**Background**

A consumer brand for household appliances wants a corded window cleaning robot, made for it under contract. Its customers have large or high panes that they can't reach safely. They set the robot on the glass, press a button and leave it to wipe. The brand expects to sell 60,000 a year.

**Goals**

- Clean upright framed panes from 0.4 m square upward, at four minutes per square metre or faster.
- Press itself to the glass with at least 49 N on mains power.
- If the mains fails, stay on the pane for at least 20 minutes.
- Go on and come off with one hand: a grip no more than 100 mm across, which bears a squeeze of 100 N.
- Let the user take off the wiping cloth by hand, without tools, to wash it.
- Obey an infrared remote from either side of the pane, and report by a lamp and a sounder.

**Constraints**

- Size on the glass no more than 330 x 165 mm, height no more than 110 mm, mass no more than 1.1 kg without cord and rope.
- Power comes from the brand's adapter: 24 V, 3.75 A, with a 5.5 x 2.5 mm barrel plug.
- A safety rope of up to 5 mm ties on at either end. Its anchorage takes a jerk of 500 N.
- Cloths may be used damp, so the air that reaches the inside may be damp too.
- The maker moulds and assembles small appliances. Its large mould tools take two side slides at most, and assembly is by hand with screwdrivers and small bench presses.

---

**Holding on and still moving**

The allowed 1.1 kg weighs 10.8 N. With friction of cloth on glass taken as 0.45, 49 N of pressing force grips with 22 N, so holding is the easy half. Moving is harder, because whatever presses the cloth also brakes it.

Magnets through the pane would need a second body and a known glass thickness. Suction cups hold well but can't slide. A fan that draws air from under the cloth tolerates a leaking, moving edge, so I choose a fan.

For travel I first consider two belts beside a fixed pad. The belts must out-pull the pad's drag and the weight, so they need 10.8 / 0.45 = 24 N more pressure than the pad. Of 49 N, the belts take 36.5 N and the pad gets 12.5 N. It wipes weakly, and the belts roll over clean glass.

Two round turning pads put all the force through cloth. One spins and wipes, and its drag swings the body about the other. Then they change roles. The pivot wheel has to be driven against the body's swing at the same rate, or its pad would be twisted on the glass.

The pads' axes are 148 mm apart and the tufted edges reach 73.9 mm, so the pads almost touch. They stand proud of the 69 mm radius of the body's ends and meet the frame first.

**Suction and the walking torque**

The pad seals on a land between 61 and 69 mm radius, so I count 65 mm. At 2.1 kPa, two pads give 2 x π x 0.065² x 2,100 = 56 N. A 67 mm impeller at 19,000 rpm has a tip speed of 67 m/s, and air density times speed squared is 5.3 kPa. I count on 40 % of that, which is the 2.1 kPa. The fan should then need about 0.014 N m against the motor's rated 0.025.

I take 27 N of this for each pad, so a spinning one drags with 0.45 x 27 x 0.065 = 0.79 N m. Lifting the body about a pivot at one end takes 0.89 kg x 9.81 x 0.074 m = 0.65 N m, plus about 0.1 for sliding the spinning pad sideways. The drag alone just covers this. I estimate that the pivot drive can add 0.5 N m before its own pad slips, which gives the climb a margin, still to be tested with damp cloths and the cord hanging from the body.

**132 to 1 in the space over each pad**

I want 70 rpm at the wheel from a small brushed motor that runs free at 10,500 rpm. A ratio of 132 puts the motor at 9,240 rpm. A single worm stage of module 1 would need a wheel 134 mm across, the whole inside width of the body. I split the ratio into a worm stage of 33 and a planetary stage of 4, coaxial with the pad. The motor lies flat beside it, which leaves the room above the wheels for the main board and the battery.

With a 9° lead the worm passes about 64 % of its power and the planets 92 %. The motor's 0.018 N m becomes 0.018 x 132 x 0.64 x 0.92 - 0.06 for the seal = 1.34 N m, against the 0.79 needed. At the driver's limit of 1.3 A it is about 2 N m, which is my load case for the gears.

At 2 N m the sun passes 0.5 N m at a 4.5 mm pitch radius, or 28 N for each of four planets. On module 0.6 that is too much for plastic pinions, so sun and planets are case-hardened steel, metal injection moulded. The worm wheel is acetal, hobbed after moulding, and the worm is turned brass. The ring gear is moulded into the gear case of glass-filled nylon, whose bearing seats are bored afterwards.

The 8 mm stainless shaft runs in two 688 bearings, 6 mm apart between centres. The most side force that friction can put on a pad is 0.45 x 27 = 12 N at the glass, and the lower bearing sees 12 x 22 / 6 = 44 N. A pin at the shaft's top is steadied in the gear lid. Flats drive the wheel. At 2 N m they press on its hub with about 50 MPa at the edge, so the wheel is glass-filled PBT.

**Leading the air past turning wheels**

Air passes through the cloth, between the wheel's twelve ribs and through openings in the chassis floor into one flat duct that both wheels share. The drives sit in this duct, so its air cools them and their cases need no vacuum seal. The impeller lifts the air through vanes and past its own motor, and it leaves through a grille on each side. The grilles are dished and double as the finger grips.

Each turning gap is closed by a soft felt ring. Only a bead 0.6 mm wide runs in it, at some 6 N, for 0.06 N m of drag. At the glass, 3 mm of plush takes up warp and tilt, so the wheels need no gimbal.

Chassis, shell, duct cover, fan housing and grilles are moulded, which suits 60,000 a year. The chassis is PC-ABS and the others ABS. The shell needs one slide on each side for its grille window, so it stays within the maker's two. The impeller is stamped from 0.61 mm aluminium, with nine blades staked between two plates. A moulded closed impeller would need a weld.

**When the plug is pulled**

A four-cell pack of 14.8 V and 650 mAh keeps the fan running while the wheels stand. At 17,000 rpm the fan would draw an estimated 1.8 A and run for 0.65 / 1.8 h = 21.7 minutes, and a pack that has lost 8 % of its capacity would fall short of 20. On the pack the controller therefore slows it to 15,000 rpm. Suction falls by (15/19)² to 1.3 kPa, or 35 N, whose grip of 16 N still holds the 8.7 N weight and leaves 7 N for the hanging cord and rope, whose weight I have yet to get from the brand. The fan then draws 1.8 x (15/17)³ = 1.24 A, so 0.65 / 1.24 h = 31 minutes, or 0.52 / 1.24 h = 25 minutes on a pack worn to 80 %.

On mains the fan takes 1.5 A, the wheels 0.9 A each and charger and controller 0.2 A: 3.5 A in all.

The main board lies over the front wheel, the battery over the rear one and the fan motor stands between them. A tube leads duct pressure to a sensor on the board. A level sensor ends each swing, and motor current shows a touch on the frame. One infrared eye looks up through the tinted strip, another down through the glass. Wires end in keyed plugs on the boards, and none crosses a turning joint. The boards are varnished against damp air, and two baffles turn the exhaust away from board and battery.

**Closing it up, and getting the cloth off**

Each drive is built on the bench: motor with its worm, shaft, carrier, planets, then the worm wheel turned in along the worm, and the lid. Both drives go on the chassis, then the duct cover, fan unit, main board and battery. The shell's leads are long enough to plug in while it is held 70 mm up. Six screws close it from below, and two ribs keep it from going on back to front. Seals, wheels and pads come last. For service the pads come off first, since they hide four of the six screws.

The cloth is stretched over a polypropylene ring, which latches on the wheel with six springy hooks. Suction pulls the ring off with 2.1 kPa on the annulus from 49 to 65 mm, or 12 N. I estimate 7 N for each hook, so together they hold, and a hand can peel them one by one.

**Check against the brief**

- Size: met, 296 x 148 x 97 mm over the tufts, of 330 x 165 x 110. Mass: met, 0.89 kg of 1.1.
- Pane of 0.4 m: met for size, with 104 mm to spare. Its route there is to be tested.
- Four minutes per square metre: to be tested. Swings of 24° in 1.2 s advance the body 62 mm every 2.4 s, which over a width of some 290 mm is 2.2 minutes before turns and overlap.
- 49 N on mains: 56 N by calculation. The leaks decide, so it is to be tested.
- 20 minutes without mains: 31 by calculation with a new pack, 25 with one worn to 80 %. The current is an estimate, so it is to be tested, on a worn pack too. The hold at 35 N is to be tested with damp cloths.
- Adapter: its plug fits. The sum is 3.5 of 3.75 A, but the fan's share is an estimate, so it is to be tested.
- Rope: holes of 6.5 mm take it. In a fall a sharp edge could cut it, so both mouths of each eye, and the body's outer edges that the rope bends over beside them, are rounded by 2 mm. Each half of the eye takes 250 N on two tube walls of 1.8 x 7 mm, less 0.9 mm² each for the rounding, a mean stress of about 11 MPa. To be tested with a jerk of 500 N on a 5 mm rope.
- Grip: met for span, 90 mm at most against 100. The 100 N squeeze is to be tested.
- Cloth without tools: to be tested for peel force.
- Remote from both sides, lamp and sounder: their boards and openings are drawn, but the eyes, lamp, sounder and level sensor themselves aren't in the model yet. Range to be tested.
- Damp air: board and battery are guarded as above, to be tested. The motors stand in the air stream, so their makers must confirm them for damp air, or sealed ones are needed.
- Tooling: met, with two slides in the shell's tool, of two allowed. Volume: not shown until the hand assembly time for 60,000 a year is worked out.
- Assembly: screwdrivers and bench presses do for the screws, press fits and staking. Tightening the two nuts, soldering the leads and balancing the fan need more equipment, which the maker must add or buy in as a service.

Some weak spots stay open. Round pads leave about 30 mm unwiped, measured diagonally into each corner, and the brand must be asked whether that will do. The worm's far end has no bearing, so its bending at 2 N m has to be worked out before release. The gears can be driven backward and there is no brake, so at rest the friction of both pads holds the body. The nylon ring gear's wear is unproven, and a life run must show whether it needs a metal ring instead. The ring leaks a little under each hook, and the fan has to make up for it. Near the lamp the strip's long edges stand about 0.2 mm proud of the crown, so its recess has to be deepened there.

design.py (build123d, millimetres) builds the pieces and their assembly, and ends with product, the parts list, where each made piece names the folder of its shop programs. Its other words: bodies: what moves as one, the first standing still; joins: how the copies of a body hold; joints: a tree, each at 0 in the pose drawn; couples: gears, screws, belts and cables; cables: drawn only; order: each copy with the way it comes from, and how far; show: about six seconds of the product at work; carries: the load of its use; yearly: how many are made in a year; spec: the ratings, loads, sizes and flows of such a product; drives: what moves each axis. Part 1 of 3:

FILE: design.py
"""Two-disc window cleaning robot: a fan sucks it to the pane, and two cloth wheels wipe and walk in turn.
x runs toward the lamp, z away from the glass. Levels (_Z) count from the glass."""

import functools
import math

from build123d import *


# Body
AXIS_X = 74  # wheel axes, and the centres of the body's round ends
BODY_R = 69
HEIGHT = 97
WALL = 1.8
RIB = 1.2
DRAFT = 0.75
FLOOR_Z = 17  # underside of the chassis
DECK_Z = FLOOR_Z + WALL
SEAM_Z = 29
RIM_TAPER = 5
RIM_EDGE = 3
LAP_R, LAP_H = 68, 2  # half lap of the seam
PLAY, LONG_PLAY = 0.1, 0.2  # between small mouldings, and between long ones

# Skin of the shell: bands (radius, level), then for each station round one quarter
# (x of its centre, angle from the side, ledge, cove and shoulder as (radius, level), radius of the crown's crease)
CROWN_R = 237
CROWN_HALF = 35.3
CROWN_SAG = (2.7, 6, 88)  # fall from the middle line to the crease: amidships, further out, and at which x
BANDS = [(68.5, 41.3), (67.3, 43.2)]
SKIN = [
    (0, 0, (64.2, 51.3), (53.4, 57.2), (39, 88), CROWN_HALF),
    (20, 0, (64.2, 51.3), (53.1, 57.3), (39.3, 86.4), CROWN_HALF),
    (37, 0, (64.2, 51.3), (52.8, 57.5), (40.3, 82.6), CROWN_HALF),
    (47, 0, (64.2, 51.3), (54.2, 57.2), (41.4, 79.8), CROWN_HALF),
    (58, 0, (64.2, 51.3), (57.6, 56.1), (43.1, 76.4), CROWN_HALF),
    (AXIS_X, 0, (64.2, 51.2), (59.6, 55), (45.6, 71.3), CROWN_HALF),
    (AXIS_X, 15, (64.3, 50.8), (60.7, 54), (48.2, 67.2), 36.5),
    (AXIS_X, 30, (64.5, 50.2), (61.8, 52.9), (52.4, 63.3), 40.4),
    (AXIS_X, 45, (64.7, 49.5), (62.7, 52), (56.3, 60.5), 45),
    (AXIS_X, 60, (64.8, 49), (63.3, 51.3), (58.2, 59), 48.3),
    (AXIS_X, 75, (64.8, 48.8), (63.7, 50.8), (58.8, 58.4), 49.8),
    (AXIS_X, 90, (64.8, 48.8), (63.8, 50.6), (58.9, 58.3), 50.2),
]

# Rope eyes, strip, lamp and sound holes
ROPE_X, ROPE_D, NOTCH_R = 133.5, 6.5, 6
ROPE_EDGE = 2  # rounding of all edges that the rope bends over
NOTCH_TOP_Z, NOTCH_LOW_Z = 38, 23.5
STRIP_FROM, STRIP_TO, STRIP_W, STRIP_CORNER, STRIP_T, STRIP_SINK = -69, 105.5, 18, 0.8, 0.5, 0.7
LAMP_X, LAMP_D = 92, 3
EYE_X, EYE_D = 82, 6  # infrared eye under the strip
SOUND_X, SOUND_PITCH, SOUND_D = 115, 3.1, 1.6

# Switch panel; the places of rocker and socket count along its slope
PANEL_X, PANEL_L, PANEL_SINK, PANEL_T = -92.5, 37, 1.8, 1.5
PANEL_TILT = math.degrees(math.asin(PANEL_X / CROWN_R))
ROCKER_AT, SOCKET_AT = 8.3, -9
ROCKER_RIM = (15, 10.5, 1.5)
ROCKER_CUT = (13.7, 8.5)  # cut-out of a 15 x 10.5 rocker switch
ROCKER_DEPTH, ROCKER_TAB, ROCKER_TABS, ROCKER_TILT = 10.5, 6, (-5, 0), 11  # the end tag lies away from the battery
SOCKET_NECK, SOCKET_FLATS, SOCKET_DEPTH = 12, 11, 14  # M12 panel socket for a 5.5 x 2.5 barrel plug
SOCKET_TAG, SOCKET_TAGS = 4.5, (0, -4)

# Grilles. Outlines: half width below and at the corners, level of the bottom, the corners and the top, corner radius
FLANK = (52.5, 58.7, 25)  # y, z and lean of the flank's plane
GRILLE_BACK = (45.2, 60.5, 37)  # the same for the slotted wall
GRILLE_RIM = (38.5, 45.5, 58.7, 76.3, 82.3, 4)
GRILLE_FLOOR = (34, 40, 60.9, 70.8, 74.9, 2.5)
GRILLE_WALL = 1.5
SLOT_L, SLOT_H, SLOT_PITCH = 5.6, 1.8, 7
SLOT_Z, SLOT_STEP = 63.4, 2.85
SLOT_ROWS = [(7, True), (8, True), (9, True), (6, False)]  # open slots, and whether a blind one ends the row
GRILLE_BLEND = [(0.5, 0.6, 0.7, 0.5), (-0.3, 1.1, 1.2, 1.2), (-1.3, 1.55, 1.55, 2.2)]  # the rim rolls into the dish: shift, and how far its sides, bottom and top are drawn in
BARB_X, BARB_W, BARB_FALL = 18, 5, 0.11  # four barbs on the dish's long walls, which give at some 20 N a barb; the upper ones fall with the rim
BARBS = [[(50.2, 59.6), (50.2, 58.5), (49.2, 58.5), (45.5, 59.7)], [(41, 80.1), (41, 81.3), (39.2, 81.3), (36.7, 80.2), (36.7, 78.3)]]  # (y, z) outlines, below and above
FRAME_X, FRAME = 35, [(60, 54), (42, 54), (26.5, 75), (25, HEIGHT), (60, HEIGHT)]  # ribs behind each grille, which is also a grip: place and (y, z) outline

# Screws in plastic: shank, length, head, head height, pilot, boss, clearance
BIG = (2.9, 9.5, 5.5, 2.4, 2.3, 6, 3.2)
SMALL = (2.2, 6.5, 4.2, 1.8, 1.75, 4.6, 2.4)
SMALL_HARD = (*SMALL[:4], 1.9, *SMALL[5:])  # a wider pilot in glass-filled nylon
KEY_X, KEY_Y = 10, 54  # the middle screws stand at -KEY_X and two ribs of the shell at +KEY_X: turned half round, it stands 10 off on the screws' wells
SHELL_SCREWS = [(x, s * y) for x, y in ((112, 41.5), (-KEY_X, 58), (-112, 41.5)) for s in (1, -1)]
SHELL_BOSS_Z, WELL_D = 43, 6.4

# Wheel and ring
RING_R, LAND_R, RING_RIM_Z, RING_WALL = 69, 61, 8.5, 1.4  # the flat land from LAND_R to the rim presses the plush on the pane
GRIPS, GRIP_L, GRIP_W, GRIP_H = 60, 3, 1.2, 0.8  # teeth on the land, which sink into the plush and drive it
WHEEL_R, WHEEL_WALL, WHEEL_RIBS, RIB_R = 49, 1.6, 12, 41
COLLAR_R = WHEEL_R + 0.2
LEDGE_Z, WHEEL_EDGE_Z, WHEEL_BACK_Z, COLLAR_Z = 6.6, 13.6, 13.8, 16
LATCHES, LATCH_AT = 6, 30
HOOK_ANGLE, SLIT_ANGLE, TONGUE_T, HOOK, HOOK_SLOPE = 12, 1.8, 1, 0.6, 35  # a latch's springy tongue, how far it reaches over the wheel's rim, and the slope that lies on it
SPLINES, SPLINE_R, SPLINE_W, SPLINE_Z = 60, 46, 1.6, (8.1, 7)  # inside the wheel's skirt; the levels of shoulder and point
DOG_STEPS, DOG_W, DOG_Z = (-3, -1, 1, 3), 2.8, (10, 11.9)  # the ring's dogs, by pitches of the splines from the middle between two latches
PORT_R, PORT_SPANS = (19.5, 28.5), [(30, 60), (150, 60), (300, 30)]  # air openings round each hub, clear of the drive's bosses: from which angle, and how far
HUB_R, HUB_Z, PIP_R = 6, 5.7, 38.5  # the sprue is clipped at a pip on the wheel's back, outside the seal
SEAL_R, SEAL_T, SEAL_SINK = (30.5, 34.5), 3, 0.6  # soft wool felt, 0.18 g/cm3, in a groove
BEAD_W, BEAD_BITE = 0.6, 0.4  # only a narrow bead of the wheel runs in the felt: some 6 N, and 0.06 N m of drag

# Cloth: a plush face, sewn into a band with an elastic hem
PAD_R, BAND_Z, HEM_Z = 73.5, 0.3, 15.2
HEM_R = COLLAR_R + RING_WALL - 0.1  # the elastic draws the hem tight on the ring's collar
FACE_T, FACE_GIVE = 3, 1  # the face wipes and seals, and gives to warp and tilt; the wheel's ribs stand back by that much
CLOTH_T = 0.3  # the band's knitted ground
ELASTIC_W, ELASTIC_T = 2.5, 0.8
TUFTS, TUFT_L, TUFT_SWEEP, TUFT_NAP = 90, 3.6, 16, 1.7  # the band's pile is raised in tufts
PILE = [(68, 0.9, -60), (69.7, 2.7, -20), (69.8, 4.8, -4), (69.8, 7, 14), (69.4, 9.2, 38), (67.5, 10.4, 64), (64.9, 10.7, 86), (62.1, 10.2, 100), (59.5, 8.4, 100)]  # radius, level, rise

# Output shaft and its two 688 bearings
SHAFT_D, SHAFT_FLATS, SHAFT_Z, SHAFT_PIN, SHAFT_TOP_Z = 8, 5, 7, 4, 40.2
COLLAR_D, COLLAR_T = 9.5, 0.7
BEARING_D, BEARING_W, BEARING_RING = 16, 5, 10.6
BEARING_Z = (13.5, 19.5)
SHAFT_SEAT, CASE_SEAT = SHAFT_D + 0.005, BEARING_D - 0.05  # ground to k5; bored
SHAFT_BORE, HUB_BORE = [(SHAFT_D + play, SHAFT_FLATS + play) for play in (0.06, 0.12)]  # flatted bores of carrier and wheel
SHAFT_TAP = 9  # depth of the M3 thread

# Planetary stage, 4 to 1, with steel sun and planets: their roots bear 41 MPa at 2 N m
MODULE, SUN_TEETH, PLANET_TEETH, PLANETS = 0.6, 15, 15, 4
RING_TEETH = SUN_TEETH + 2 * PLANET_TEETH
PLANET_RATIO = 1 + RING_TEETH / SUN_TEETH
ORBIT_R = MODULE * (SUN_TEETH + PLANET_TEETH) / 2
RING_TIP_R = MODULE * (RING_TEETH / 2 - 0.65)
BACKLASH, PRESSURE_ANGLE = 0.12, 20
CARRIER_Z = BEARING_Z[1] + BEARING_W + COLLAR_T
CARRIER_R, CARRIER_T = 12.8, 1.9
PLANET_Z, PLANET_W = CARRIER_Z + CARRIER_T, 5.1
PIN_D, PIN_L = 3, 6
SUN_SOCKET, SUN_GRIP = 3, 0.04  # how deep the sun's teeth are pressed into the worm wheel, and how tight they are all round

# Worm stage, 33 to 1. In a drive's own frame the worm lies along y at x = -WORM_X, its motor toward -y
WORM_MODULE, WORM_D, WHEEL_TEETH = 1, 6.4, 33
LEAD_ANGLE = math.degrees(math.asin(WORM_MODULE / WORM_D))
LEAD = math.pi * WORM_MODULE / math.cos(math.radians(LEAD_ANGLE))
WORM_WHEEL_R = WHEEL_TEETH * LEAD / math.pi / 2
WORM_X, WORM_Z, WORM_WHEEL_W = 20, 35, 5
WORM_HALF, WORM_NECK, WORM_FROM, WORM_HUB_Y = 5, 3.9, -16.5, -9  # it runs in the motor's bearings alone, and its end is free
WORM_BORE, WORM_BORE_L, WORM_DRILL = 3.165, 6, 3  # 0.01 tight on the knurled shaft, which stops on the bore's flat floor
RATIO = WHEEL_TEETH * PLANET_RATIO

# Drive motor (385 can), gear case and lid
MOTOR_D, MOTOR_L, MOTOR_Y, MOTOR_BOSS, MOTOR_TAB, MOTOR_TABS = 27.7, 37.8, -19, 10, 4, 9
MOTOR_SHAFT, MOTOR_SCREWS, MOTOR_TAIL = 3.175, 8, 2.5
MOTOR_SHAFT_L = WORM_FROM + WORM_BORE_L - MOTOR_Y
CASE_Z, CASE_R, CASE_BOSS_R, CASE_HALF, CASE_END_Y, CASE_WALL = 32, 19.8, 9.9, 12.5, 11.5, 1.6
LID_Z, MOTOR_WALL, TROUGH_Y = 42, 2, 7.5
SEAT_STOCK = 0.25  # what the mould leaves a side on the bearing seats
MOUNT_R, MOUNT_ANGLES, GUSSET_L, GUSSET_Z = 24, (0, 120, 270), 7, 28.5
LID_SCREWS = [(11.5, 19.5), (16, -16), (-27, 14.8)]
LID_PEGS, PEG_D = [(6, 21.5), (19.8, -11)], 2

# Vacuum duct: corners (x, y, radius) of its front half; the rear half is the same, turned half round
DUCT = [(37, -37.5, 5), (37, -63.3, 5), (72, -63.3, 6), (105.3, -10, 31), (105.3, 26.5, 31), (0, 44.5, 100)]
DUCT_Z, GASKET_T, GASKET_GAP, GASKET_W, FLANGE = 33, 1.5, 1, 3.2, 1
COVER_Z, COVER_TOP_Z = DUCT_Z + GASKET_GAP, 44.2
COVER_SCREWS = [(110.5, 8), (84, -54), (62, 39.2), (26, -45)]
WIRE_EXITS = [(73.8, -59.2), (-38.1, 59.2)]  # each motor lead leaves the duct in a slot of its own, which the gasket closes
WIRE_SLOT, WIRE_PITCH = 1.4, 2.6
WIRE_Z = DUCT_Z - WIRE_SLOT / 2
NIPPLE, NIPPLE_D, NIPPLE_H = (42.5, 24), 3, 5  # vacuum tap

# Fan
FAN_R, FAN_FLOOR_Z, INLET_R = 36.5, 36.2, 13.9
IMPELLER_R, INTAKE_R, SHEET, SHROUD_Z, INTAKE_LIP = 33.5, 13, 0.61, 37.4, 1.5
BLADES, BLADE_H, BLADE_FROM, BLADE_HEADING = 9, 7, 14.3, 60
BLADE_END, BLADE_R, BLADE_TURN = 5, 22, 52  # straight ends, and the arc between them
TANG_W, TANG_HEAD, TANG_RISE, TANG_LEAD = 2.4, 3.2, 0.45, 0.5
TANG_L = SHEET + (TANG_RISE * TANG_HEAD + TANG_LEAD ** 2) / TANG_W  # before staking
DISC_Z = SHROUD_Z + SHEET + BLADE_H
FAN_SHAFT, DISC_BORE, WASHER_D, WASHER_T = 4, 4.05, 12, 1
HOUSING_Z, HOUSING_TOP_Z, HOUSING_COLLAR = COVER_TOP_Z + GASKET_GAP, 52, 10
OUTLET_R, OUTLETS, FAN_BOLT_R, FAN_BOSS_L = (22, 31), 8, 44.5, 10
VANE_FROM, VANE_TO, VANE_BEND, VANE_H = 21, 27.5, 6, 3  # return vanes under the roof: the radial part, and the quarter turn that meets the swirl
BAFFLE_R, BAFFLE_ANGLE, BAFFLE_Z = 32.4, 100, 66
FAN_MOTOR_D, FAN_MOTOR_L, FAN_PILOT, FAN_PCD = 36, 35, 13, 25
FAN_KEY = 2.5  # hexagon socket in the shaft's tail, which holds it against the impeller's nut

# Battery and boards
BATTERY = (29, 55, 21.5)
BATTERY_AT, CRADLE_H, CRADLE_PLAY, SWELL = (-57.5, -11.5), 8, 0.6, 2.5
TAPE, TAPE_T = (22, 40, 2), 1  # width, length, corner radius
BATTERY_TOP_Z = COVER_TOP_Z + TAPE_T + BATTERY[2]
KEEPER_X, KEEPER_Y, KEEPER_Z = 6.5, -5, 59  # two ribs of the shell, each side of the pack's middle, reach over it and down past its end
BOARD_T = 1.6
MAIN_Z = 49
MAIN_OUTLINE = [(43.5, -15), (71.5, -15), (71.5, -46), (98, -46), (122, -20), (122, 20), (98, 46), (47, 46), (47, 20), (43.5, 16.5)]
POWER_HOLE = 1.7  # for the pins of the VH headers
MAIN_HOLES, MAIN_RESTS = [(51, 27), (84, 25), (98, -10), (77, -41)], [(53, -12), (53, 1.7)]
LAMP_Z, LAMP_BOARD, LAMP_HOLES = 66.4, (62, 98, 26), [(74, 9.5), (74, -9.5)]
GUIDE_Z, GUIDE_LEGS, GUIDE_PEG = 72.5, 4.2, 1.4
RECEIVER_Z, RECEIVER_AT, RECEIVER_BOARD = 24, (25, 56), (35, 14)
RECEIVER_HOLES, RECEIVER_EYE, RECEIVER_EYE_D = [(11, 56), (39, 56)], (19, 56), 4
SENSOR_AT, SENSOR_H = (67.5, 26), 9.5

# JST connectors by series: pitch, length beyond the pins, width, offset of the body from the pins, header height, plug's top
SERIES = {"PH": (2, 3.9, 4.5, -0.55, 6, 8), "XH": (2.5, 4.9, 5.75, -0.5, 7, 9.8), "VH": (3.96, 3.9, 8.5, -0.55, 10.9, 16.5)}
MAIN_TOP, LAMP_TOP, RECEIVER_TOP = MAIN_Z + BOARD_T, LAMP_Z + BOARD_T, RECEIVER_Z + BOARD_T
PORTS = {  # series, ways, place, turn
    "supply": ("VH", 2, (54, 38, MAIN_TOP), 0),
    "rocker": ("PH", 2, (51, 19.5, MAIN_TOP), 90),
    "battery": ("VH", 3, (48.5, 9.2, MAIN_TOP), 90),
    "fan": ("VH", 4, (48.5, -5.8, MAIN_TOP), 90),
    "rear motor": ("XH", 2, (68, 40, MAIN_TOP), 0),
    "front motor": ("XH", 2, (87, -39, MAIN_TOP), 0),
    "receiver": ("PH", 3, (80, 40, MAIN_TOP), 0),
    "lamp": ("PH", 6, (75.5, -27, MAIN_TOP), 90),
    "lamp board": ("PH", 6, (65.5, 0, LAMP_TOP), 90),
    "receiver board": ("PH", 3, (30.5, 56, RECEIVER_TOP), 0),
}


# ---------------------------------------------------------------- features used throughout

CUT, KEEP, APART = Mode.SUBTRACT, Mode.INTERSECT, Mode.PRIVATE
UP = (Align.CENTER, Align.CENTER, Align.MIN)
DOWN = (Align.CENTER, Align.CENTER, Align.MAX)
FAR = 120  # beyond any face


def polar(r, angle):
    return r * math.cos(math.radians(angle)), r * math.sin(math.radians(angle))


def both_ends(places):
    """The places of the front half, and the same turned half round the fan."""
    return [(s * x, s * y) for s in (1, -1) for x, y in places]


def on_drives(places):
    return both_ends([(AXIS_X + x, y) for x, y in places])


def slab(sketch, start, end, draft=DRAFT, mode=Mode.ADD):
    """Extrudes a sketch from one level to another; it narrows on the way by the draft."""
    solids = [Solid.extrude_taper(f, (0, 0, abs(end - start)), draft) if draft else Solid.extrude(f, (0, 0, abs(end - start))) for f in sketch.faces()]
    return add([Pos(0, 0, start) * (s if end > start else s.mirror(Plane.XY)) for s in solids], mode=mode)


def posts(places, d, tip, root, draft=DRAFT, mode=Mode.ADD):
    """Bosses, or the cores of holes: d across at the tip, wider by the draft toward the root."""
    long = abs(root - tip)
    planes = [Plane((x, y, tip), x_dir=(1, 0, 0), z_dir=(0, 0, root - tip)) for x, y in places]
    wide = d / 2 + long * math.tan(math.radians(draft))
    return add([Solid.make_cone(d / 2, wide, long, p) if draft else Solid.make_cylinder(d / 2, long, p) for p in planes], mode=mode)


def pilots(places, screw, mouth, bottom):
    """Pilot holes for thread-forming screws, with a lead-in; the draft leaves them at size in the middle of the screw's grip."""
    way, draft = math.copysign(1, mouth - bottom), 0.55
    posts(places, screw[4] - 2 * (abs(mouth - bottom) - screw[0]) * math.tan(math.radians(draft)), bottom, mouth, draft, CUT)
    posts(places, screw[4], mouth - 0.4 * way, mouth, 40, CUT)


def turned(points, angle=360, mode=Mode.ADD):
    """Revolves a section of (radius, level) corners about z; a part turn is centred on +x."""
    with BuildSketch(Plane.XZ.rotated((0, 0, -angle / 2 * (angle < 360)))) as section:
        Polygon(*points, align=None)
    return revolve(section.sketch, Axis.Z, angle, mode=mode)


def around(solid, count, start=0, mode=Mode.ADD):
    return add([Rot(0, 0, start + 360 * k / count) * solid for k in range(count)], mode=mode)


def ribs(lines, root, tip, thick=RIB, mode=Mode.ADD):
    """Straight ribs between pairs of points, of that thickness at the tip."""
    for a, b in lines:
        with BuildSketch() as plan:
            with Locations(Location(((a[0] + b[0]) / 2, (a[1] + b[1]) / 2), math.degrees(math.atan2(b[1] - a[1], b[0] - a[0])))):
                Rectangle(math.dist(a, b), thick + 2 * abs(tip - root) * math.tan(math.radians(0.6)))
        slab(plan.sketch, root, tip, 0.6, mode)


def fin(side, root, tip, thick=RIB):
    """A radial rib along +x, with that outline of (radius, level) corners seen from its side."""
    with BuildPart() as rib:
        with BuildSketch(Plane.XZ):
            Polygon(*side, align=None)
        extrude(amount=2 * thick, both=True)
        ribs([((0, 0), (FAR, 0))], root, tip, thick, KEEP)
    return rib.part


def pointed(inner, outer, wide, root, shoulder, point):
    """A tooth on +x between two radii: straight from its root to its shoulder, then drawn to a point."""
    half, lean = wide / 2, abs(2 * point - shoulder - root) * math.tan(math.radians(0.6))
    with BuildPart() as tooth:
        with BuildSketch(Plane.YZ):
            Polygon((-half - lean, root), (half + lean, root), (half, shoulder), (0, point), (-half, shoulder), align=None)
        extrude(amount=FAR, dir=(1, 0, 0))
        turned([(inner - lean, root), (outer + lean, root), (outer, 2 * point - shoulder), (inner, 2 * point - shoulder)], mode=KEEP)
    return tooth.part


def along_y(d, x, z, y0, y1, mode=Mode.ADD):
    return add(Solid.make_cylinder(d / 2, abs(y1 - y0), Plane((x, min(y0, y1), z), x_dir=(1, 0, 0), z_dir=(0, 1, 0))), mode=mode)


def oval_plan(r):
    with BuildSketch() as plan:
        SlotCenterToCenter(2 * AXIS_X, 2 * r)
    return plan.sketch


def notch_plan(r):
    with BuildSketch() as plan:
        with Locations(*both_ends([(ROPE_X + 10, 0)])):
            SlotCenterToCenter(20, 2 * r)
    return plan.sketch


def rope_notches(r, start, level, end):
    """The notches over or under the rope eyes and the eyes' bores, rounded at each mouth and at the body's outer edge, so that they don't cut the rope."""
    way = 1 if level > start else -1
    with BuildPart() as eye:
        posts([(AXIS_X, 0)], 2 * (BODY_R - 0.26), level, end + way, 0)  # just outside the leaning skin
        posts([(ROPE_X, 0)], ROPE_D, level - way, end + 2 * way, mode=CUT)
        fillet(eye.edges().group_by(Axis.Z)[0 if way > 0 else -1], ROPE_EDGE)
    with BuildPart() as notches:
        slab(notch_plan(r), start, level + (ROPE_EDGE + 0.1) * way, 1.5)
        posts(both_ends([(ROPE_X, 0)]), ROPE_D + 2, level - way, end, 0)  # the eye trims it to the bore
        around(eye.part, 2, mode=CUT)
    return notches.part


def tongue_plan(square_x, round_x, width, corner):
    """A tongue along x with one square and one round end."""
    with BuildSketch() as plan:
        with Locations((square_x, 0)):
            SlotOverall(2 * abs(round_x - square_x), width)
        with Locations((round_x, 0)):
            Rectangle(2 * abs(round_x - square_x), 2 * width, mode=KEEP)
        fillet(plan.vertices().filter_by_position(Axis.X, square_x - 0.1, square_x + 0.1), corner)
    return plan.sketch


def duct_plan(grow=0.0):
    """The duct's outline, moved outward by grow."""
    corners = [(s * x, s * y, r) for s in (1, -1) for x, y, r in DUCT]
    with BuildSketch() as plan:
        Polygon(*[c[:2] for c in corners], align=None)
        for x, y, r in corners:
            fillet(plan.vertices().sort_by_distance((x, y, 0))[0], r)
        if grow:
            offset(amount=grow)
    return plan.sketch


def sectors(radii, spokes, spoke_w, span=360, start=0):
    """Openings between two radii, parted by radial spokes."""
    with BuildSketch() as plan:
        Circle(radii[1])
        Circle(radii[0], mode=CUT)
        with PolarLocations(sum(radii) / 2, spokes, start):
            Rectangle(radii[1], spoke_w, mode=CUT)
        if span < 360:
            Polygon((0, 0), *[polar(FAR, start + span + (360 - span) * k / 3) for k in range(4)], align=None, mode=CUT)
    return plan.sketch


def double_d(d, flats):
    with BuildSketch() as plan:
        Circle(d / 2)
        Rectangle(2 * d, flats, mode=KEEP)
    return plan.sketch


def gear_plan(teeth, pitch_r, root_r, tip_r, thin, round_root=False):
    """Involute teeth, the first on +x; thin is taken off each tooth at the pitch circle."""
    base_r = pitch_r * math.cos(math.radians(PRESSURE_ANGLE))
    roll = lambda r: math.tan(a := math.acos(min(base_r / r, 1))) - a
    half = lambda r: math.degrees(math.pi / teeth / 2 - thin / pitch_r / 2 + roll(pitch_r) - roll(r))
    low_r, step = max(base_r, root_r), 360 / teeth
    flank = (low_r, (low_r + tip_r) / 2, tip_r)
    with BuildSketch() as plan:
        with BuildLine():
            for at in (k * step for k in range(teeth)):
                for side in (-1, 1):
                    ThreePointArc(*[polar(r, at + side * half(r)) for r in flank])
                    if low_r > root_r and not round_root:
                        Line(polar(root_r, at + side * half(low_r)), polar(low_r, at + side * half(low_r)))
                Line(polar(tip_r, at - half(tip_r)), polar(tip_r, at + half(tip_r)))
                if round_root:
                    ThreePointArc(polar(low_r, at + half(low_r)), polar(root_r, at + step / 2), polar(low_r, at + step - half(low_r)))
                else:
                    Line(polar(root_r, at + half(low_r)), polar(root_r, at + step - half(low_r)))
        make_face()
    return Sketch([f if f.normal_at().Z > 0 else -f for f in plan.faces()])


def spur_plan(teeth, under=0.0):
    """A pinion's outline, or one that is smaller all round by under."""
    return gear_plan(teeth, MODULE * teeth / 2, MODULE * (teeth / 2 - 1.25) - under, MODULE * (teeth / 2 + 1) - under, BACKLASH / 2 + 2 * under, True)


# ---------------------------------------------------------------- the skin

def crown_z(x, y, inset=0.0):
    amidships, further, at = CROWN_SAG
    return HEIGHT - CROWN_R + math.sqrt((CROWN_R - inset) ** 2 - x * x) - (y / CROWN_HALF) ** 2 * (amidships + (further - amidships) * (x / at) ** 2)


def station(row, r, z=0.0):
    across, along = polar(r, row[1])
    return Vector(row[0] + along, across, z)


def belt(quarter):
    """Four splines (side, nose, side, tail) through the points of one quarter, mirrored both ways."""
    run = [row[0] + BODY_R * math.radians(row[1]) for row in SKIN]
    k = [row[0] for row in SKIN].index(AXIS_X)
    way = (quarter[k + 1] - quarter[k - 1]) / (run[k + 1] - run[k - 1])
    flip = lambda p, sx, sy: Vector(sx * p.X, sy * p.Y, p.Z)
    edges = []
    for s in (1, -1):
        side = [flip(p, -s, s) for p in quarter[k:0:-1]] + [flip(p, s, s) for p in quarter[:k + 1]]
        nose = [flip(p, s, s) for p in quarter[k:]] + [flip(p, s, -s) for p in quarter[-2:k - 1:-1]]
        edges.append(Edge.make_spline(side, [-flip(way, -s, s), flip(way, s, s)], parameters=[-t for t in run[k:0:-1]] + run[:k + 1], scale=False))
        edges.append(Edge.make_spline(nose, [flip(way, s, s), -flip(way, s, -s)], parameters=run[k:] + [2 * run[-1] - t for t in run[-2:k - 1:-1]], scale=False))
    return edges


def oval(r, z):
    edges = []
    for s in (1, -1):
        edges.append(Edge.make_line((-s * AXIS_X, s * r, z), (s * AXIS_X, s * r, z)))
        edges.append(Edge.make_three_point_arc((s * AXIS_X, s * r, z), (s * (AXIS_X + r), 0, z), (s * AXIS_X, -s * r, z)))
    return edges


@functools.cache
def skin(inset=0.0, foot=SEAM_Z):
    """The shell's outer body, or the body that lies inset inside it: ruled bands from line to line, closed by the crown."""
    lines = [oval(BODY_R - inset, foot)] + [oval(r - inset, z - 0.4 * inset) for r, z in BANDS]
    lines += [belt([station(row, row[k][0] - 0.7 * inset, row[k][1] - 0.8 * inset) for row in SKIN]) for k in (2, 3, 4)]
    crease = belt([station(row, row[5] - 0.4 * inset) for row in SKIN])
    sheet = Face.make_surface_from_array_of_points([[(x, y, crown_z(x, y, inset)) for x in range(-130, 131, 10)] for y in range(-40, 41, 10)], tol=0.002, min_deg=3, max_deg=6)
    crown = (sheet & Solid.extrude(Face(Wire(crease)), (0, 0, FAR))).faces()[0]
    rim = [min(crown.edges(), key=lambda e: (e @ 0.5 - plan @ 0.5).length) for plan in crease]
    lines.append([e if (e % 0.5).dot(plan % 0.5) > 0 else e.reversed() for e, plan in zip(rim, crease)])
    bands = [Face.make_surface_from_curves(a, b) for low, high in zip(lines, lines[1:]) for a, b in zip(low, high)]
    return Solid(Shell([Face(Wire(lines[0])), *bands, crown]))


PANEL = Pos(PANEL_X, 0, crown_z(PANEL_X, 0)) * Rot(0, PANEL_TILT, 0) * Pos(0, 0, -PANEL_SINK)
ROCKER, SOCKET = PANEL * Pos(ROCKER_AT, 0, 0), PANEL * Pos(SOCKET_AT, 0, 0)


def panel_pocket(grow, lower):
    """What lies above the switch panel, with its outline grown and its floor lowered."""
    with BuildPart() as pocket:
        slab(tongue_plan(PANEL_X + PANEL_L / 2 + grow, PANEL_X - PANEL_L / 2 - grow, STRIP_W + 2 * grow + 1, 2 + grow), 90, 55, 2)
        split(bisect_by=Plane(PANEL).offset(-lower), keep=Keep.TOP)
    return pocket.part


def strip_layer(grow, thick):
    """A layer of the strip's outline that lies on the floor of its recess."""
    with BuildPart() as layer:
        with BuildSketch(Plane.XZ):
            with Locations((0, HEIGHT - CROWN_R)):
                Circle(CROWN_R - STRIP_SINK + thick)
                Circle(CROWN_R - STRIP_SINK, mode=CUT)
        extrude(amount=STRIP_W, both=True)
        slab(tongue_plan(STRIP_FROM - grow, STRIP_TO + grow, STRIP_W + 2 * grow, STRIP_CORNER + grow), 0, FAR, 0, KEEP)
    return layer.part


def grille_line(plane, shift, outline, sides=0.0, below=0.0, above=0.0):
    """A grille outline, drawn in at its sides, bottom and top, on a leaning plane that is shifted along y."""
    y, z, lean = plane
    foot, corner, bottom_z, corner_z, top_z, radius = outline
    up = lambda level: (level - z) / math.cos(math.radians(lean))
    out, rise = polar(1, lean)
    with BuildSketch(Plane((0, y + shift, z), x_dir=(-1, 0, 0), z_dir=(0, out, rise))) as line:
        with BuildLine():
            low, high = (foot - sides, up(bottom_z + below)), (corner - sides, up(corner_z - above))
            Polyline((-high[0], high[1]), (-low[0], low[1]), low, high)
            ThreePointArc(high, (0, up(top_z - above)), (-high[0], high[1]))
        make_face()
        fillet(line.vertices(), radius)
    return line.sketch.faces()[0].outer_wire()


def window_lines(play=0.0):
    """The grille's window, outside and inside the wall; its taper centres the grille."""
    return [grille_line(FLANK, 3, GRILLE_RIM, play - 0.25, play - 0.5, play - 0.75), grille_line(FLANK, -3.5, GRILLE_RIM, play + 0.1, play + 0.55, play + 0.9)]


# ---------------------------------------------------------------- shell and what it carries

def grille_body(play, shrink):
    """From the window to the back of the grille's dish: the grille's outer body, or the room for it."""
    depth = GRILLE_WALL / math.cos(math.radians(GRILLE_BACK[2]))
    return Solid.make_loft([*window_lines(shrink), grille_line(GRILLE_BACK, -depth - play, GRILLE_FLOOR, -GRILLE_WALL - play, -1.3 - play, -0.9 - play)], True)


def cross_ribs(outline, places):
    """Ribs that hang from the shell's roof at those x, with that outline of (y, z) corners."""
    with BuildPart() as hung:
        with BuildSketch(Plane.YZ):
            Polygon(*outline, align=None)
        extrude(amount=FAR, both=True)
        with BuildPart(mode=KEEP):
            ribs([((x, -BODY_R), (x, BODY_R)) for x in places], HEIGHT, min(z for _, z in outline), 0.9)
    return hung.part


def make_shell():
    rope, window = both_ends([(ROPE_X, 0)]), grille_body(LONG_PLAY, 0)
    frames = cross_ribs(FRAME, (FRAME_X, -FRAME_X))
    end, over = BATTERY_AT[1] - BATTERY[1] / 2 - CRADLE_PLAY, BATTERY_TOP_Z + SWELL
    keepers = cross_ribs([(-BODY_R, KEEPER_Z), (end - 1.5, KEEPER_Z), (end - 0.1, KEEPER_Z + 2), (end, over), (KEEPER_Y, over), (KEEPER_Y + 8, HEIGHT), (-BODY_R, HEIGHT)],
                         (BATTERY_AT[0] + KEEPER_X, BATTERY_AT[0] - KEEPER_X))
    with BuildPart() as room:
        add(skin(WALL, SEAM_Z - 1))
        slab(oval_plan(LAP_R), SEAM_Z - 0.5, SEAM_Z + LAP_H + PLAY, 0)
        # walls round the rope notches, and the rope tubes
        slab(notch_plan(NOTCH_R + WALL + 1), 75, NOTCH_TOP_Z - WALL, 1.5, CUT)
        posts(rope, ROPE_D + 2 * WALL, SEAM_Z + LAP_H, NOTCH_TOP_Z, mode=CUT)
        add(panel_pocket(WALL, PANEL_T), mode=CUT)
        around(frames, 2, mode=CUT)
        add(keepers, mode=CUT)
        # bosses for the case screws, the lamp board and the light guide
        posts(SHELL_SCREWS, BIG[5], SHELL_BOSS_Z, 70, mode=CUT)
        posts(LAMP_HOLES, SMALL[5], LAMP_TOP, HEIGHT, mode=CUT)
        posts([(LAMP_X, 0)], LAMP_D + 3, GUIDE_Z, HEIGHT, mode=CUT)
        # ribs that stiffen the rim against knocks on the frame
        stiff = both_ends([(22, BODY_R), (-22, BODY_R)])
        ribs([((x, y), (x, y - math.copysign(7, y))) for x, y in stiff], 60, SEAM_Z + 2 * LAP_H, 1, CUT)
        ribs([((KEY_X, s * BODY_R), (KEY_X, s * KEY_Y)) for s in (1, -1)], 60, SEAM_Z + 2 * LAP_H, 1, CUT)
    with BuildPart() as shell:
        add(skin())
        add(room.part, mode=CUT)
        add(rope_notches(NOTCH_R + 1, 75, NOTCH_TOP_Z, SEAM_Z), mode=CUT)
        around(window, 2, mode=CUT)
        add(strip_layer(LONG_PLAY, 2), mode=CUT)
        add(panel_pocket(0, 0), mode=CUT)
        with BuildSketch(Plane(PANEL)):
            with Locations((ROCKER_AT, 0)):
                Rectangle(*ROCKER_CUT)
            with Locations((SOCKET_AT, 0)):
                add(double_d(SOCKET_NECK + 0.2, SOCKET_FLATS + 0.2))
        extrude(amount=2 * PANEL_T, both=True, mode=CUT)
        posts([(SOUND_X, 0)] + [(SOUND_X + x, y) for x, y in (polar(SOUND_PITCH, 90 * k) for k in range(4))], SOUND_D, 55, HEIGHT, 0, CUT)
        posts([(LAMP_X, 0)], LAMP_D + PLAY, GUIDE_Z, HEIGHT, 0, CUT)
        posts([(EYE_X, 0)], EYE_D, GUIDE_Z, HEIGHT, 0, CUT)
        for x, y in SHELL_SCREWS:
            pilots([(x, y)], BIG, SHELL_BOSS_Z, SHELL_BOSS_Z + (14 if abs(x) > AXIS_X else 9))
        pilots(LAMP_HOLES, SMALL, LAMP_TOP, crown_z(*LAMP_HOLES[0]) - 3)
    return shell.part


def grille_slots(blind):
    with BuildSketch() as plan:
        for row, (count, ends) in enumerate(SLOT_ROWS):
            places = [k - (count - 1) / 2 for k in range(count)] if not blind else [s * (count + 1) / 2 for s in (1, -1) if ends]
            for k in places:
                with Locations((k * SLOT_PITCH, SLOT_Z + row * SLOT_STEP)):
                    RectangleRounded(SLOT_L, SLOT_H, 0.7)
    return Plane.XZ * plan.sketch


def grille_barbs():
    """Each has a long ramp, and a face that catches behind the shell's wall."""
    with BuildPart() as barbs:
        for outline, fall in zip(BARBS, (0, BARB_FALL)):
            with BuildSketch(Plane.YZ.offset(BARB_X)):
                Polygon(*outline, align=None)
            extrude(amount=BARB_W / 2, dir=(1, 0, -fall), both=True)
        mirror(about=Plane.YZ)
        add(skin(WALL + PLAY, SEAM_Z - 1), mode=KEEP)
    return barbs.part


def make_grille():
    with BuildPart() as blind:
        extrude(grille_slots(True), FAR, dir=(0, 1, 0))
        split(bisect_by=Plane(Face(grille_line(GRILLE_BACK, -0.6, GRILLE_FLOOR))), keep=Keep.TOP)
    with BuildPart() as grille:
        add(grille_body(0, 0.08))
        add(skin(), mode=KEEP)
        add(grille_barbs())
        add(Solid.make_loft([*[grille_line(FLANK, shift, GRILLE_RIM, *inward) for shift, *inward in GRILLE_BLEND], grille_line(GRILLE_BACK, 0, GRILLE_FLOOR)], True), mode=CUT)
        extrude(grille_slots(False), FAR, dir=(0, 1, 0), mode=CUT)
        add(blind.part, mode=CUT)
    return grille.part


def make_strip():
    with BuildPart() as strip:
        add(strip_layer(0, STRIP_T))
        posts([(LAMP_X, 0)], LAMP_D + 0.3, 0, FAR, 0, CUT)
    return strip.part


def make_light_guide():
    """A rod on a bridge, which stands over the lamp with a peg in each of two holes of its board."""
    legs, deck = [(0, GUIDE_LEGS), (0, -GUIDE_LEGS)], GUIDE_Z - LAMP_TOP
    with BuildPart() as guide:
        with BuildSketch(mode=APART) as plan:
            SlotCenterToCenter(2 * GUIDE_LEGS, 4, rotation=90)
        slab(plan.sketch, deck - 1.5, deck)
        posts(legs, 2.4, 0, deck - 1)
        posts(legs, GUIDE_PEG, -BOARD_T + 0.2, 0, 0)
        with BuildSketch(mode=APART) as rod:
            Circle(LAMP_D / 2)
        slab(rod.sketch, deck, 15, 0.6)
        split(bisect_by=Plane((0, 0, crown_z(LAMP_X, 0) - LAMP_TOP), z_dir=(LAMP_X, 0, CROWN_R - HEIGHT + crown_z(LAMP_X, 0))), keep=Keep.BOTTOM)
    return guide.part


# ---------------------------------------------------------------- chassis, duct and fan

DRIVES = [Rot(0, 0, turn) * Pos(AXIS_X, 0, 0) for turn in (0, 180)]
MOUNTS = [polar(MOUNT_R, a) for a in MOUNT_ANGLES]
FAN_BOLTS = [polar(FAN_BOLT_R, 45 + 90 * k) for k in range(4)]
FAN_SCREWS = [polar(FAN_PCD / 2, 90 + 120 * k) for k in range(3)]
MOTOR_X = AXIS_X - WORM_X


def tray(inset, top=SEAM_Z):
    """The chassis' outer body, or the body that lies inset inside it."""
    with BuildPart() as body:
        slab(oval_plan(BODY_R - inset + (top - SEAM_Z) * math.tan(math.radians(RIM_TAPER))), top, FLOOR_Z + min(inset, WALL), RIM_TAPER)
        fillet(body.edges().group_by(Axis.Z)[0], max(RIM_EDGE - inset, 1))
    return body.part


def make_chassis():
    rope, wheels = both_ends([(ROPE_X, 0)]), on_drives([(0, 0)])
    with BuildPart() as room:
        add(tray(WALL + 0.3))
        slab(notch_plan(NOTCH_R + WALL + 0.2), FLOOR_Z, NOTCH_LOW_Z + WALL, 1.5, CUT)
        ribs([(p, (p[0] * 1.1, 0)) for p in rope], NOTCH_LOW_Z, SEAM_Z, WALL, CUT)
        # floor ribs from the duct to the rim
        spokes = [((AXIS_X + polar(31, a)[0], polar(31, a)[1]), (AXIS_X + polar(BODY_R + 2, a)[0], polar(BODY_R + 2, a)[1])) for a in (-22, 22, 75)]
        ribs([[(s * x, s * y) for x, y in line] for line in spokes for s in (1, -1)], FLOOR_Z, DECK_Z + 3, mode=CUT)
    with BuildPart() as duct:
        slab(duct_plan(0.2), DECK_Z - 0.5, DUCT_Z)
        slab(duct_plan(0.1 - WALL), DUCT_Z, DECK_Z - 0.5, mode=CUT)
        for x, y in WIRE_EXITS:
            with BuildSketch(Plane.YZ.offset(x)):
                with Locations(*[(y + s * WIRE_PITCH / 2, DUCT_Z) for s in (1, -1)]):
                    SlotOverall(2 * WIRE_SLOT, WIRE_SLOT, rotation=90)
            extrude(amount=2.5 * WALL, both=True, mode=CUT)
    with BuildPart() as chassis:
        add(tray(0))
        add(room.part, mode=CUT)
        slab(oval_plan(LAP_R - LONG_PLAY), SEAM_Z, SEAM_Z + LAP_H, 2)
        slab(oval_plan(BODY_R - WALL - 0.3), SEAM_Z, SEAM_Z + LAP_H, 0, CUT)
        add(duct.part)
        # rope eyes
        posts(rope, ROPE_D + 2 * WALL, SEAM_Z + LAP_H, NOTCH_LOW_Z + 1)
        add(rope_notches(NOTCH_R + 0.2, FLOOR_Z - 1, NOTCH_LOW_Z, SEAM_Z + LAP_H + 1), mode=CUT)
        # wells for the case screws
        posts(SHELL_SCREWS, WELL_D + 3, SHELL_BOSS_Z, FLOOR_Z + 1)
        posts(SHELL_SCREWS, WELL_D, SHELL_BOSS_Z - WALL, FLOOR_Z - 1, mode=CUT)
        posts(SHELL_SCREWS, BIG[6], FLOOR_Z, SHELL_BOSS_Z, 0, CUT)
        # air openings and pilot of each drive
        with BuildPart(mode=APART) as openings:
            for start, span in PORT_SPANS:
                slab(Pos(AXIS_X, 0) * sectors(PORT_R, 12, 2.4, span, start), FLOOR_Z, DECK_Z, 0)
        around(openings.part, 2, mode=CUT)
        posts(wheels, 2 * CASE_BOSS_R + 0.3, FLOOR_Z, DECK_Z, 0, CUT)
        # grooves for the wheels' seals
        inner, outer = SEAL_R[0] - PLAY, SEAL_R[1] + PLAY
        groove = turned([(inner - PLAY, FLOOR_Z), (inner, FLOOR_Z + SEAL_SINK), (outer, FLOOR_Z + SEAL_SINK), (outer + PLAY, FLOOR_Z)], mode=APART)
        around(Pos(AXIS_X, 0) * groove, 2, mode=CUT)
        # saddles that catch the motors in a knock
        saddle_y = MOTOR_Y - MOTOR_L + 10
        with BuildPart(mode=APART) as saddle:
            ribs([((MOTOR_X - 11, saddle_y), (MOTOR_X + 11, saddle_y))], FLOOR_Z + 1, WORM_Z - 7, 1.4)
            along_y(MOTOR_D + 0.6, MOTOR_X, WORM_Z, saddle_y - 2, saddle_y + 2, CUT)
        around(saddle.part, 2)
        # four gussets on each boss of a drive
        foot = BIG[5] / 2 - 1
        gusset = fin([(foot, DECK_Z - 0.5), (GUSSET_L, DECK_Z - 0.5), (GUSSET_L - 0.1, DECK_Z + 1), (foot + 1.6, GUSSET_Z), (foot, GUSSET_Z)], DECK_Z - 0.5, GUSSET_Z)
        add([drive * Rot(0, 0, a) * Pos(MOUNT_R, 0) * Rot(0, 0, 90 * k) * gusset for drive in DRIVES for a in MOUNT_ANGLES for k in range(4)])
        # bosses for the drives, the duct cover and the receiver board
        for places, screw, top in ((on_drives(MOUNTS), BIG, CASE_Z - WALL), (both_ends(COVER_SCREWS), BIG, COVER_Z), (RECEIVER_HOLES, SMALL, RECEIVER_Z)):
            posts(places, screw[5], top, FLOOR_Z + 1)
            pilots(places, screw, top, DECK_Z - 0.4)
        posts([RECEIVER_EYE], RECEIVER_EYE_D, FLOOR_Z, DECK_Z, 0, CUT)
    return chassis.part


def make_duct_gasket():
    with BuildPart() as gasket:
        slab(duct_plan(FLANGE), 0, GASKET_T, 0)
        slab(duct_plan(FLANGE - GASKET_W), 0, GASKET_T, 0, CUT)
    return gasket.part


def cover_body(inset):
    """The duct cover above its flange, with a hump over each motor and the fan's well; or the body inset inside it."""
    grow = WALL - inset
    with BuildPart() as hump:
        along_y(MOTOR_D + 1 + 2 * grow, MOTOR_X, WORM_Z, MOTOR_Y + 0.6 + grow, MOTOR_Y - MOTOR_L - 0.8 - grow)
        split(bisect_by=Plane.XY.offset(COVER_TOP_Z - 3), keep=Keep.TOP)
        with BuildSketch(mode=APART) as plan:
            with Locations((MOTOR_X, MOTOR_Y - MOTOR_L / 2)):
                Rectangle(2 * MOTOR_D, MOTOR_L + 1.1 + 2 * grow)
        slab(plan.sketch, COVER_TOP_Z - 3, 60, 1, KEEP)
    with BuildPart() as body:
        slab(duct_plan(0.1 - inset), COVER_Z - bool(inset), COVER_TOP_Z - inset)
        around(hump.part, 2)
        posts([(0, 0)], 2 * (FAN_R + inset), FAN_FLOOR_Z - inset, COVER_TOP_Z, 1, CUT)
    return body.part


def make_duct_cover():
    screws, under = both_ends(COVER_SCREWS), COVER_TOP_Z - WALL
    with BuildPart() as cover:
        add(cover_body(0))
        with BuildSketch(mode=APART) as flange:
            add(duct_plan(FLANGE))
            for x, y in screws:
                wall = duct_plan().faces()[0].outer_wire().closest_points((x, y, 0))[0]
                SlotCenterPoint(((x + wall.X) / 2, (y + wall.Y) / 2), (x, y), BIG[5] + 1)
            add(duct_plan(-1), mode=CUT)
        slab(flange.sketch, COVER_Z, COVER_Z + WALL, 0)
        add(cover_body(WALL), mode=CUT)
        posts(screws, BIG[6], COVER_Z, COVER_Z + WALL, 0, CUT)
        # fan inlet with its bell mouth
        turned([(INLET_R, FAN_FLOOR_Z), (INLET_R, FAN_FLOOR_Z - 2.5), (INLET_R + 1.2, FAN_FLOOR_Z - 4), (INLET_R + 2.2, FAN_FLOOR_Z - 4), (INLET_R + 2.3, FAN_FLOOR_Z)])
        posts([(0, 0)], 2 * INLET_R, FAN_FLOOR_Z - 4, FAN_FLOOR_Z, 0, CUT)
        # blind bosses for the fan housing and the main board
        posts(FAN_BOLTS, BIG[5], HOUSING_Z - FAN_BOSS_L, under + 1)
        posts(FAN_BOLTS, BIG[5], HOUSING_Z, under + 1)
        pilots(FAN_BOLTS, BIG, HOUSING_Z, HOUSING_Z - FAN_BOSS_L + 1.4)
        posts(MAIN_HOLES, SMALL[5], MAIN_Z, under + 1)
        pilots(MAIN_HOLES, SMALL, MAIN_Z, under + 1.1)
        posts(MAIN_RESTS, 2.4, MAIN_Z, under + 1)
        # vacuum tap
        posts([NIPPLE], NIPPLE_D, COVER_TOP_Z + NIPPLE_H, under + 1)
        posts([NIPPLE], 1.2, under, COVER_TOP_Z + NIPPLE_H, 0, CUT)
        # battery cradle; its rear wall stands as high as the pack, and keeps the rocker's tags off it
        x, y = BATTERY_AT
        side, foot, guard = BATTERY[0] / 2 + CRADLE_PLAY + RIB / 2, under + 1, BATTERY_TOP_Z + 1
        for s, top in ((1, COVER_TOP_Z + CRADLE_H), (-1, guard)):
            ribs([((x + s * side, y - 14), (x + s * side, y + 22))], foot, top)
        brace = fin([(0, foot), (4.6, foot), (4.4, COVER_TOP_Z + 3), (0.8, guard - 3), (0, guard - 3)], foot, guard)
        add([Pos(x - side, y + along) * Rot(0, 0, 180) * brace for along in (-11, 19)])
        # ribs over the wheels
        grid = [((80, v), (100, v)) for v in (-4, 8)] + [((u, -20), (u, 18)) for u in (80, 92)]
        ribs([[(s * u, s * v) for u, v in line] for line in grid for s in (1, -1)], under + 1, COVER_TOP_Z + 1.5)
    return cover.part


def make_fan_gasket():
    with BuildPart() as gasket:
        Cylinder(FAN_R + 0.2 + GASKET_W, GASKET_T, align=UP)
        Cylinder(FAN_R + 0.2, GASKET_T, align=UP, mode=CUT)
    return gasket.part


def make_fan_housing():
    """A drum over the impeller. Vanes take the swirl out of the air, which leaves round the motor and cools it.."""
    top, foot, collar_r = HOUSING_TOP_Z, HOUSING_Z + WALL, FAN_MOTOR_D / 2 + 0.3
    with BuildPart() as housing:
        with BuildSketch(mode=APART) as flange:
            Circle(FAN_R + 0.2 + GASKET_W)
            with PolarLocations(FAN_BOLT_R - 3, 4, 45):
                SlotCenterToCenter(6, BIG[5] + 1)
        slab(flange.sketch, HOUSING_Z, foot, 0)
        posts([(0, 0)], 2 * (FAN_R + WALL), top, HOUSING_Z, 1)
        fillet(housing.edges().group_by(Axis.Z)[-1], 3)
        with BuildPart(mode=CUT) as room:
            posts([(0, 0)], 2 * FAN_R, top - WALL, HOUSING_Z, 1)
            fillet(room.edges().group_by(Axis.Z)[-1], 3 - WALL)
        turned([(collar_r, top), (collar_r + 0.2, top + HOUSING_COLLAR), (collar_r + 1.6, top + HOUSING_COLLAR), (collar_r + 1.8, top)])
        slab(sectors(OUTLET_R, OUTLETS, 4), top - WALL, top, 0, CUT)
        gusset = fin([(collar_r + 1, top - 1), (FAN_R - 3, top - 1), (FAN_R - 3, top + 1), (collar_r + 1, top + HOUSING_COLLAR - 2)], top - 1, top + HOUSING_COLLAR)
        around(gusset, OUTLETS)
        with BuildSketch(mode=APART) as vane:
            with Locations((VANE_TO, VANE_BEND)):
                Circle(VANE_BEND + RIB / 2)
                Circle(VANE_BEND - RIB / 2, mode=CUT)
                Rectangle(FAR, FAR, align=(Align.MIN, Align.MAX), mode=KEEP)
            with Locations(((VANE_FROM + VANE_TO) / 2, 0)):
                Rectangle(VANE_TO - VANE_FROM, RIB)
        slab(Sketch([Rot(0, 0, 360 * k / OUTLETS) * vane.face() for k in range(OUTLETS)]), top - WALL, top - WALL - VANE_H)
        # two baffles keep the damp air off board and battery, and send it to the grilles; they and a post keep the leads off the outlets
        baffle = turned([(BAFFLE_R - 0.2, top - 1), (BAFFLE_R + RIB + 0.2, top - 1), (BAFFLE_R + RIB, BAFFLE_Z), (BAFFLE_R, BAFFLE_Z)], mode=APART)
        with BuildPart(mode=APART) as arc:
            with BuildSketch(mode=APART) as wedge:
                Polygon((0, 0), polar(FAR, -BAFFLE_ANGLE / 2), polar(FAR, BAFFLE_ANGLE / 2), align=None)
            slab(wedge.sketch, top - 1, BAFFLE_Z, 1)
            add(baffle, mode=KEEP)
        around(arc.part, 2)
        posts([(0, FAN_R - 3)], 2, top + HOUSING_COLLAR, top - 1)
        posts([(0, 0)], FAN_PILOT + PLAY, top - WALL, top, 0, CUT)
        posts(FAN_SCREWS, 3.3, top - WALL, top, 0, CUT)
        posts(FAN_BOLTS, BIG[6], HOUSING_Z, foot, 0, CUT)
    return housing.part


# A blade starts at its own origin along +x and curls toward +y; a tang stands in the middle of each straight end
BLADE_FAR_END = Pos(BLADE_END, BLADE_R) * Rot(0, 0, BLADE_TURN) * Pos(0, -BLADE_R)
TANGS = [Pos(BLADE_END / 2, -SHEET / 2), BLADE_FAR_END * Pos(BLADE_END / 2, -SHEET / 2)]
BLADE_PLACES = [Rot(0, 0, 360 * k / BLADES) * Pos(BLADE_FROM, 0) * Rot(0, 0, BLADE_HEADING) for k in range(BLADES)]
TANG_SLOT = (TANG_W + 0.1, SHEET + 0.2)

def make_blade(staked=True):
    """Its four tangs, chamfered to find their slots, pass through disc and shroud and are staked over them.."""
    with BuildPart() as blade:
        with BuildSketch():
            with Locations((BLADE_END, BLADE_R)):
                Circle(BLADE_R + SHEET)
                Circle(BLADE_R, mode=CUT)
                Polygon((0, 0), polar(FAR, -90), polar(FAR, BLADE_TURN - 90), align=None, mode=KEEP)
            with Locations(*TANGS):
                Rectangle(BLADE_END, SHEET)
        extrude(amount=BLADE_H)
        with Locations(*[Pos(0, 0, BLADE_H / 2) * t for t in TANGS]):
            Box(TANG_W, SHEET, BLADE_H + 2 * (SHEET if staked else TANG_L))
        if staked:
            with Locations(*[Pos(0, 0, z) * t for t in TANGS for z in (-SHEET - TANG_RISE / 2, BLADE_H + SHEET + TANG_RISE / 2)]):
                Box(TANG_HEAD, SHEET, TANG_RISE)
        else:
            levels = blade.edges().group_by(Axis.Z)
            chamfer([e for e in levels[0] + levels[-1] if e.length < TANG_W / 2], TANG_LEAD)
    return blade.part


def impeller_plate(bore):
    with BuildSketch() as plan:
        Circle(IMPELLER_R)
        Circle(bore / 2, mode=CUT)
        with Locations(*[b * t for b in BLADE_PLACES for t in TANGS]):
            Rectangle(*TANG_SLOT, mode=CUT)
    return plan.sketch


def make_impeller_disc():
    with BuildPart() as disc:
        extrude(impeller_plate(DISC_BORE), SHEET)
    return disc.part


def make_impeller_shroud():
    with BuildPart() as shroud:
        extrude(impeller_plate(2 * INTAKE_R), SHEET)
        turned([(INTAKE_R, 0), (INTAKE_R, -INTAKE_LIP), (INTAKE_R + SHEET / 2, -INTAKE_LIP), (INTAKE_R + SHEET / 2, 0)])
    return shroud.part


# ---------------------------------------------------------------- wheel drive: worm, then a planetary stage

def chambers(grow=0.0):
    """Outlines of the gear case's two chambers: round over the worm wheel, square along the worm."""
    with BuildSketch() as wheel_room:
        Circle(CASE_R + grow)
    with BuildSketch() as worm_room:
        with Locations((-WORM_X, (MOTOR_Y + CASE_END_Y + grow) / 2)):
            RectangleRounded(2 * (CASE_HALF + grow), CASE_END_Y + grow - MOTOR_Y, 1)
    return wheel_room.sketch, worm_room.sketch


def case_plan(grow=0.0):
    with BuildSketch() as plan:
        add(chambers(grow))
    return plan.sketch


def ears(places, width):
    """Lugs from the chamber's wall out to each place."""
    with BuildSketch() as plan:
        for x, y in places:
            foot = case_plan(-1).faces()[0].outer_wire().closest_points((x, y, 0))[0]
            SlotCenterPoint(((x + foot.X) / 2, (y + foot.Y) / 2), (x, y), width)
    return plan.sketch


def make_gear_case(stock=0.0):
    """It is moulded with stock in the bearings' seats, which are then bored."""
    low, high = BEARING_Z
    under, seat_r, floor = CASE_Z - WALL, CASE_SEAT / 2 - stock, high + BEARING_W
    ring_r, trough_d = MODULE * RING_TEETH / 2, MOTOR_BOSS + 0.4
    inside, lean = MOTOR_Y + MOTOR_WALL, (LID_Z - WORM_Z) * math.tan(math.radians(0.6))
    with BuildPart() as worm_room:
        along_y(trough_d, -WORM_X, WORM_Z, MOTOR_Y, CASE_END_Y)
        with Locations((-WORM_X, 0, CASE_Z)):
            Box(2 * CASE_HALF, FAR, FAR, align=UP)
        with BuildSketch(mode=APART) as plan:
            with Locations((-WORM_X, (inside + TROUGH_Y) / 2)):
                Rectangle(2 * CASE_HALF, TROUGH_Y - inside + 2 * lean)
        slab(plan.sketch, LID_Z, under - 1, 0.6, KEEP)
    with BuildPart() as case:
        turned([(0, low), (CASE_BOSS_R - 0.1, low), (CASE_BOSS_R + 0.1, floor - WALL), (ring_r + 2.1, floor - WALL), (ring_r + 2.3, under), (0, under)])
        with BuildSketch(mode=APART) as deck:
            add(case_plan())
            add(ears(MOUNTS + LID_SCREWS, BIG[5] + 1))
            add(ears(LID_PEGS, PEG_D + 3))
        slab(deck.sketch, under, CASE_Z, 0)
        # trough under the worm, and the motor's wall
        with BuildPart():
            along_y(trough_d + 2 * CASE_WALL, -WORM_X, WORM_Z, MOTOR_Y, TROUGH_Y + CASE_WALL)
            split(bisect_by=Plane.XY.offset(CASE_Z), keep=Keep.BOTTOM)
        with BuildSketch(Plane.XZ.offset(-MOTOR_Y)):
            with Locations((-WORM_X, CASE_Z)):
                Trapezoid(2 * CASE_HALF - 2, LID_Z - CASE_Z, 89, align=(Align.CENTER, Align.MIN))
        extrude(amount=-MOTOR_WALL - 1)
        add(worm_room.part, mode=CUT)
        along_y(MOTOR_BOSS + PLAY, -WORM_X, WORM_Z, MOTOR_Y, inside + 1, CUT)
        for s in (1, -1):
            along_y(2.8, s * MOTOR_SCREWS - WORM_X, WORM_Z, MOTOR_Y, inside + 1, CUT)
        # two bearing seats with a web between, the carrier's room and the ring gear
        web_r, lead = CASE_SEAT / 2 - 1.3, 0.3 + stock
        turned([(0, low), (seat_r + lead, low), (seat_r, low + lead), (seat_r, low + BEARING_W), (web_r, low + BEARING_W), (web_r, high), (seat_r, high),
                (seat_r, floor - lead), (seat_r + lead, floor), (RING_TIP_R - 0.05, floor), (RING_TIP_R - 0.05, PLANET_Z - 0.3), (0, PLANET_Z - 0.3)], mode=CUT)
        slab(gear_plan(RING_TEETH, ring_r, RING_TIP_R, ring_r + 1.15 * MODULE, -BACKLASH / 2), PLANET_Z - 0.3, CASE_Z, 0, CUT)
        posts(MOUNTS, BIG[6], under, CASE_Z, 0, CUT)
        posts(LID_SCREWS, SMALL[5], CASE_Z - 6, under + 1)
        pilots(LID_SCREWS, SMALL_HARD, CASE_Z, CASE_Z - 6)
        posts(LID_PEGS, PEG_D - 0.1, CASE_Z + WALL, CASE_Z, 1)
    return case.part


def make_gear_lid():
    roof, thrust = LID_Z - CASE_WALL, WORM_Z + WORM_WHEEL_W / 2 + 0.7
    with BuildPart() as lid:
        for chamber in chambers():
            slab(chamber, CASE_Z, LID_Z)
        with BuildSketch(mode=APART) as lugs:
            add(ears(LID_SCREWS, BIG[5] + 1))
            add(ears(LID_PEGS, PEG_D + 3))
        slab(lugs.sketch, CASE_Z, CASE_Z + WALL, 0)
        for chamber in chambers(0.1 - CASE_WALL):
            slab(chamber, CASE_Z, roof, mode=CUT)
        # the case's motor wall closes this end
        with Locations((-WORM_X - 1, MOTOR_Y + MOTOR_WALL + PLAY, WORM_Z)):
            Box(2 * CASE_HALF + 1, 10, FAR, align=(Align.CENTER, Align.MAX, Align.CENTER), mode=CUT)
        # the boss steadies the output shaft's pin and holds the worm wheel down
        posts([(0, 0)], SHAFT_PIN + 4, thrust, roof)
        posts([(0, 0)], SHAFT_PIN + 0.2, thrust, roof + 0.3, 0, CUT)
        posts([(0, 0)], SHAFT_PIN + 0.2, thrust + 0.3, thrust, 45, CUT)
        posts(LID_SCREWS, SMALL[6], CASE_Z, CASE_Z + WALL, 0, CUT)
        posts(LID_PEGS, PEG_D + PLAY, CASE_Z, CASE_Z + WALL, 0, CUT)
    return lid.part


WORM_TIP_R, WORM_ROOT_R = WORM_D / 2 + WORM_MODULE, WORM_D / 2 - 1.2 * WORM_MODULE
WORM_GAP = LEAD / 2 - 2 * 1.2 * WORM_MODULE * math.tan(math.radians(PRESSURE_ANGLE))  # width of the groove's floor
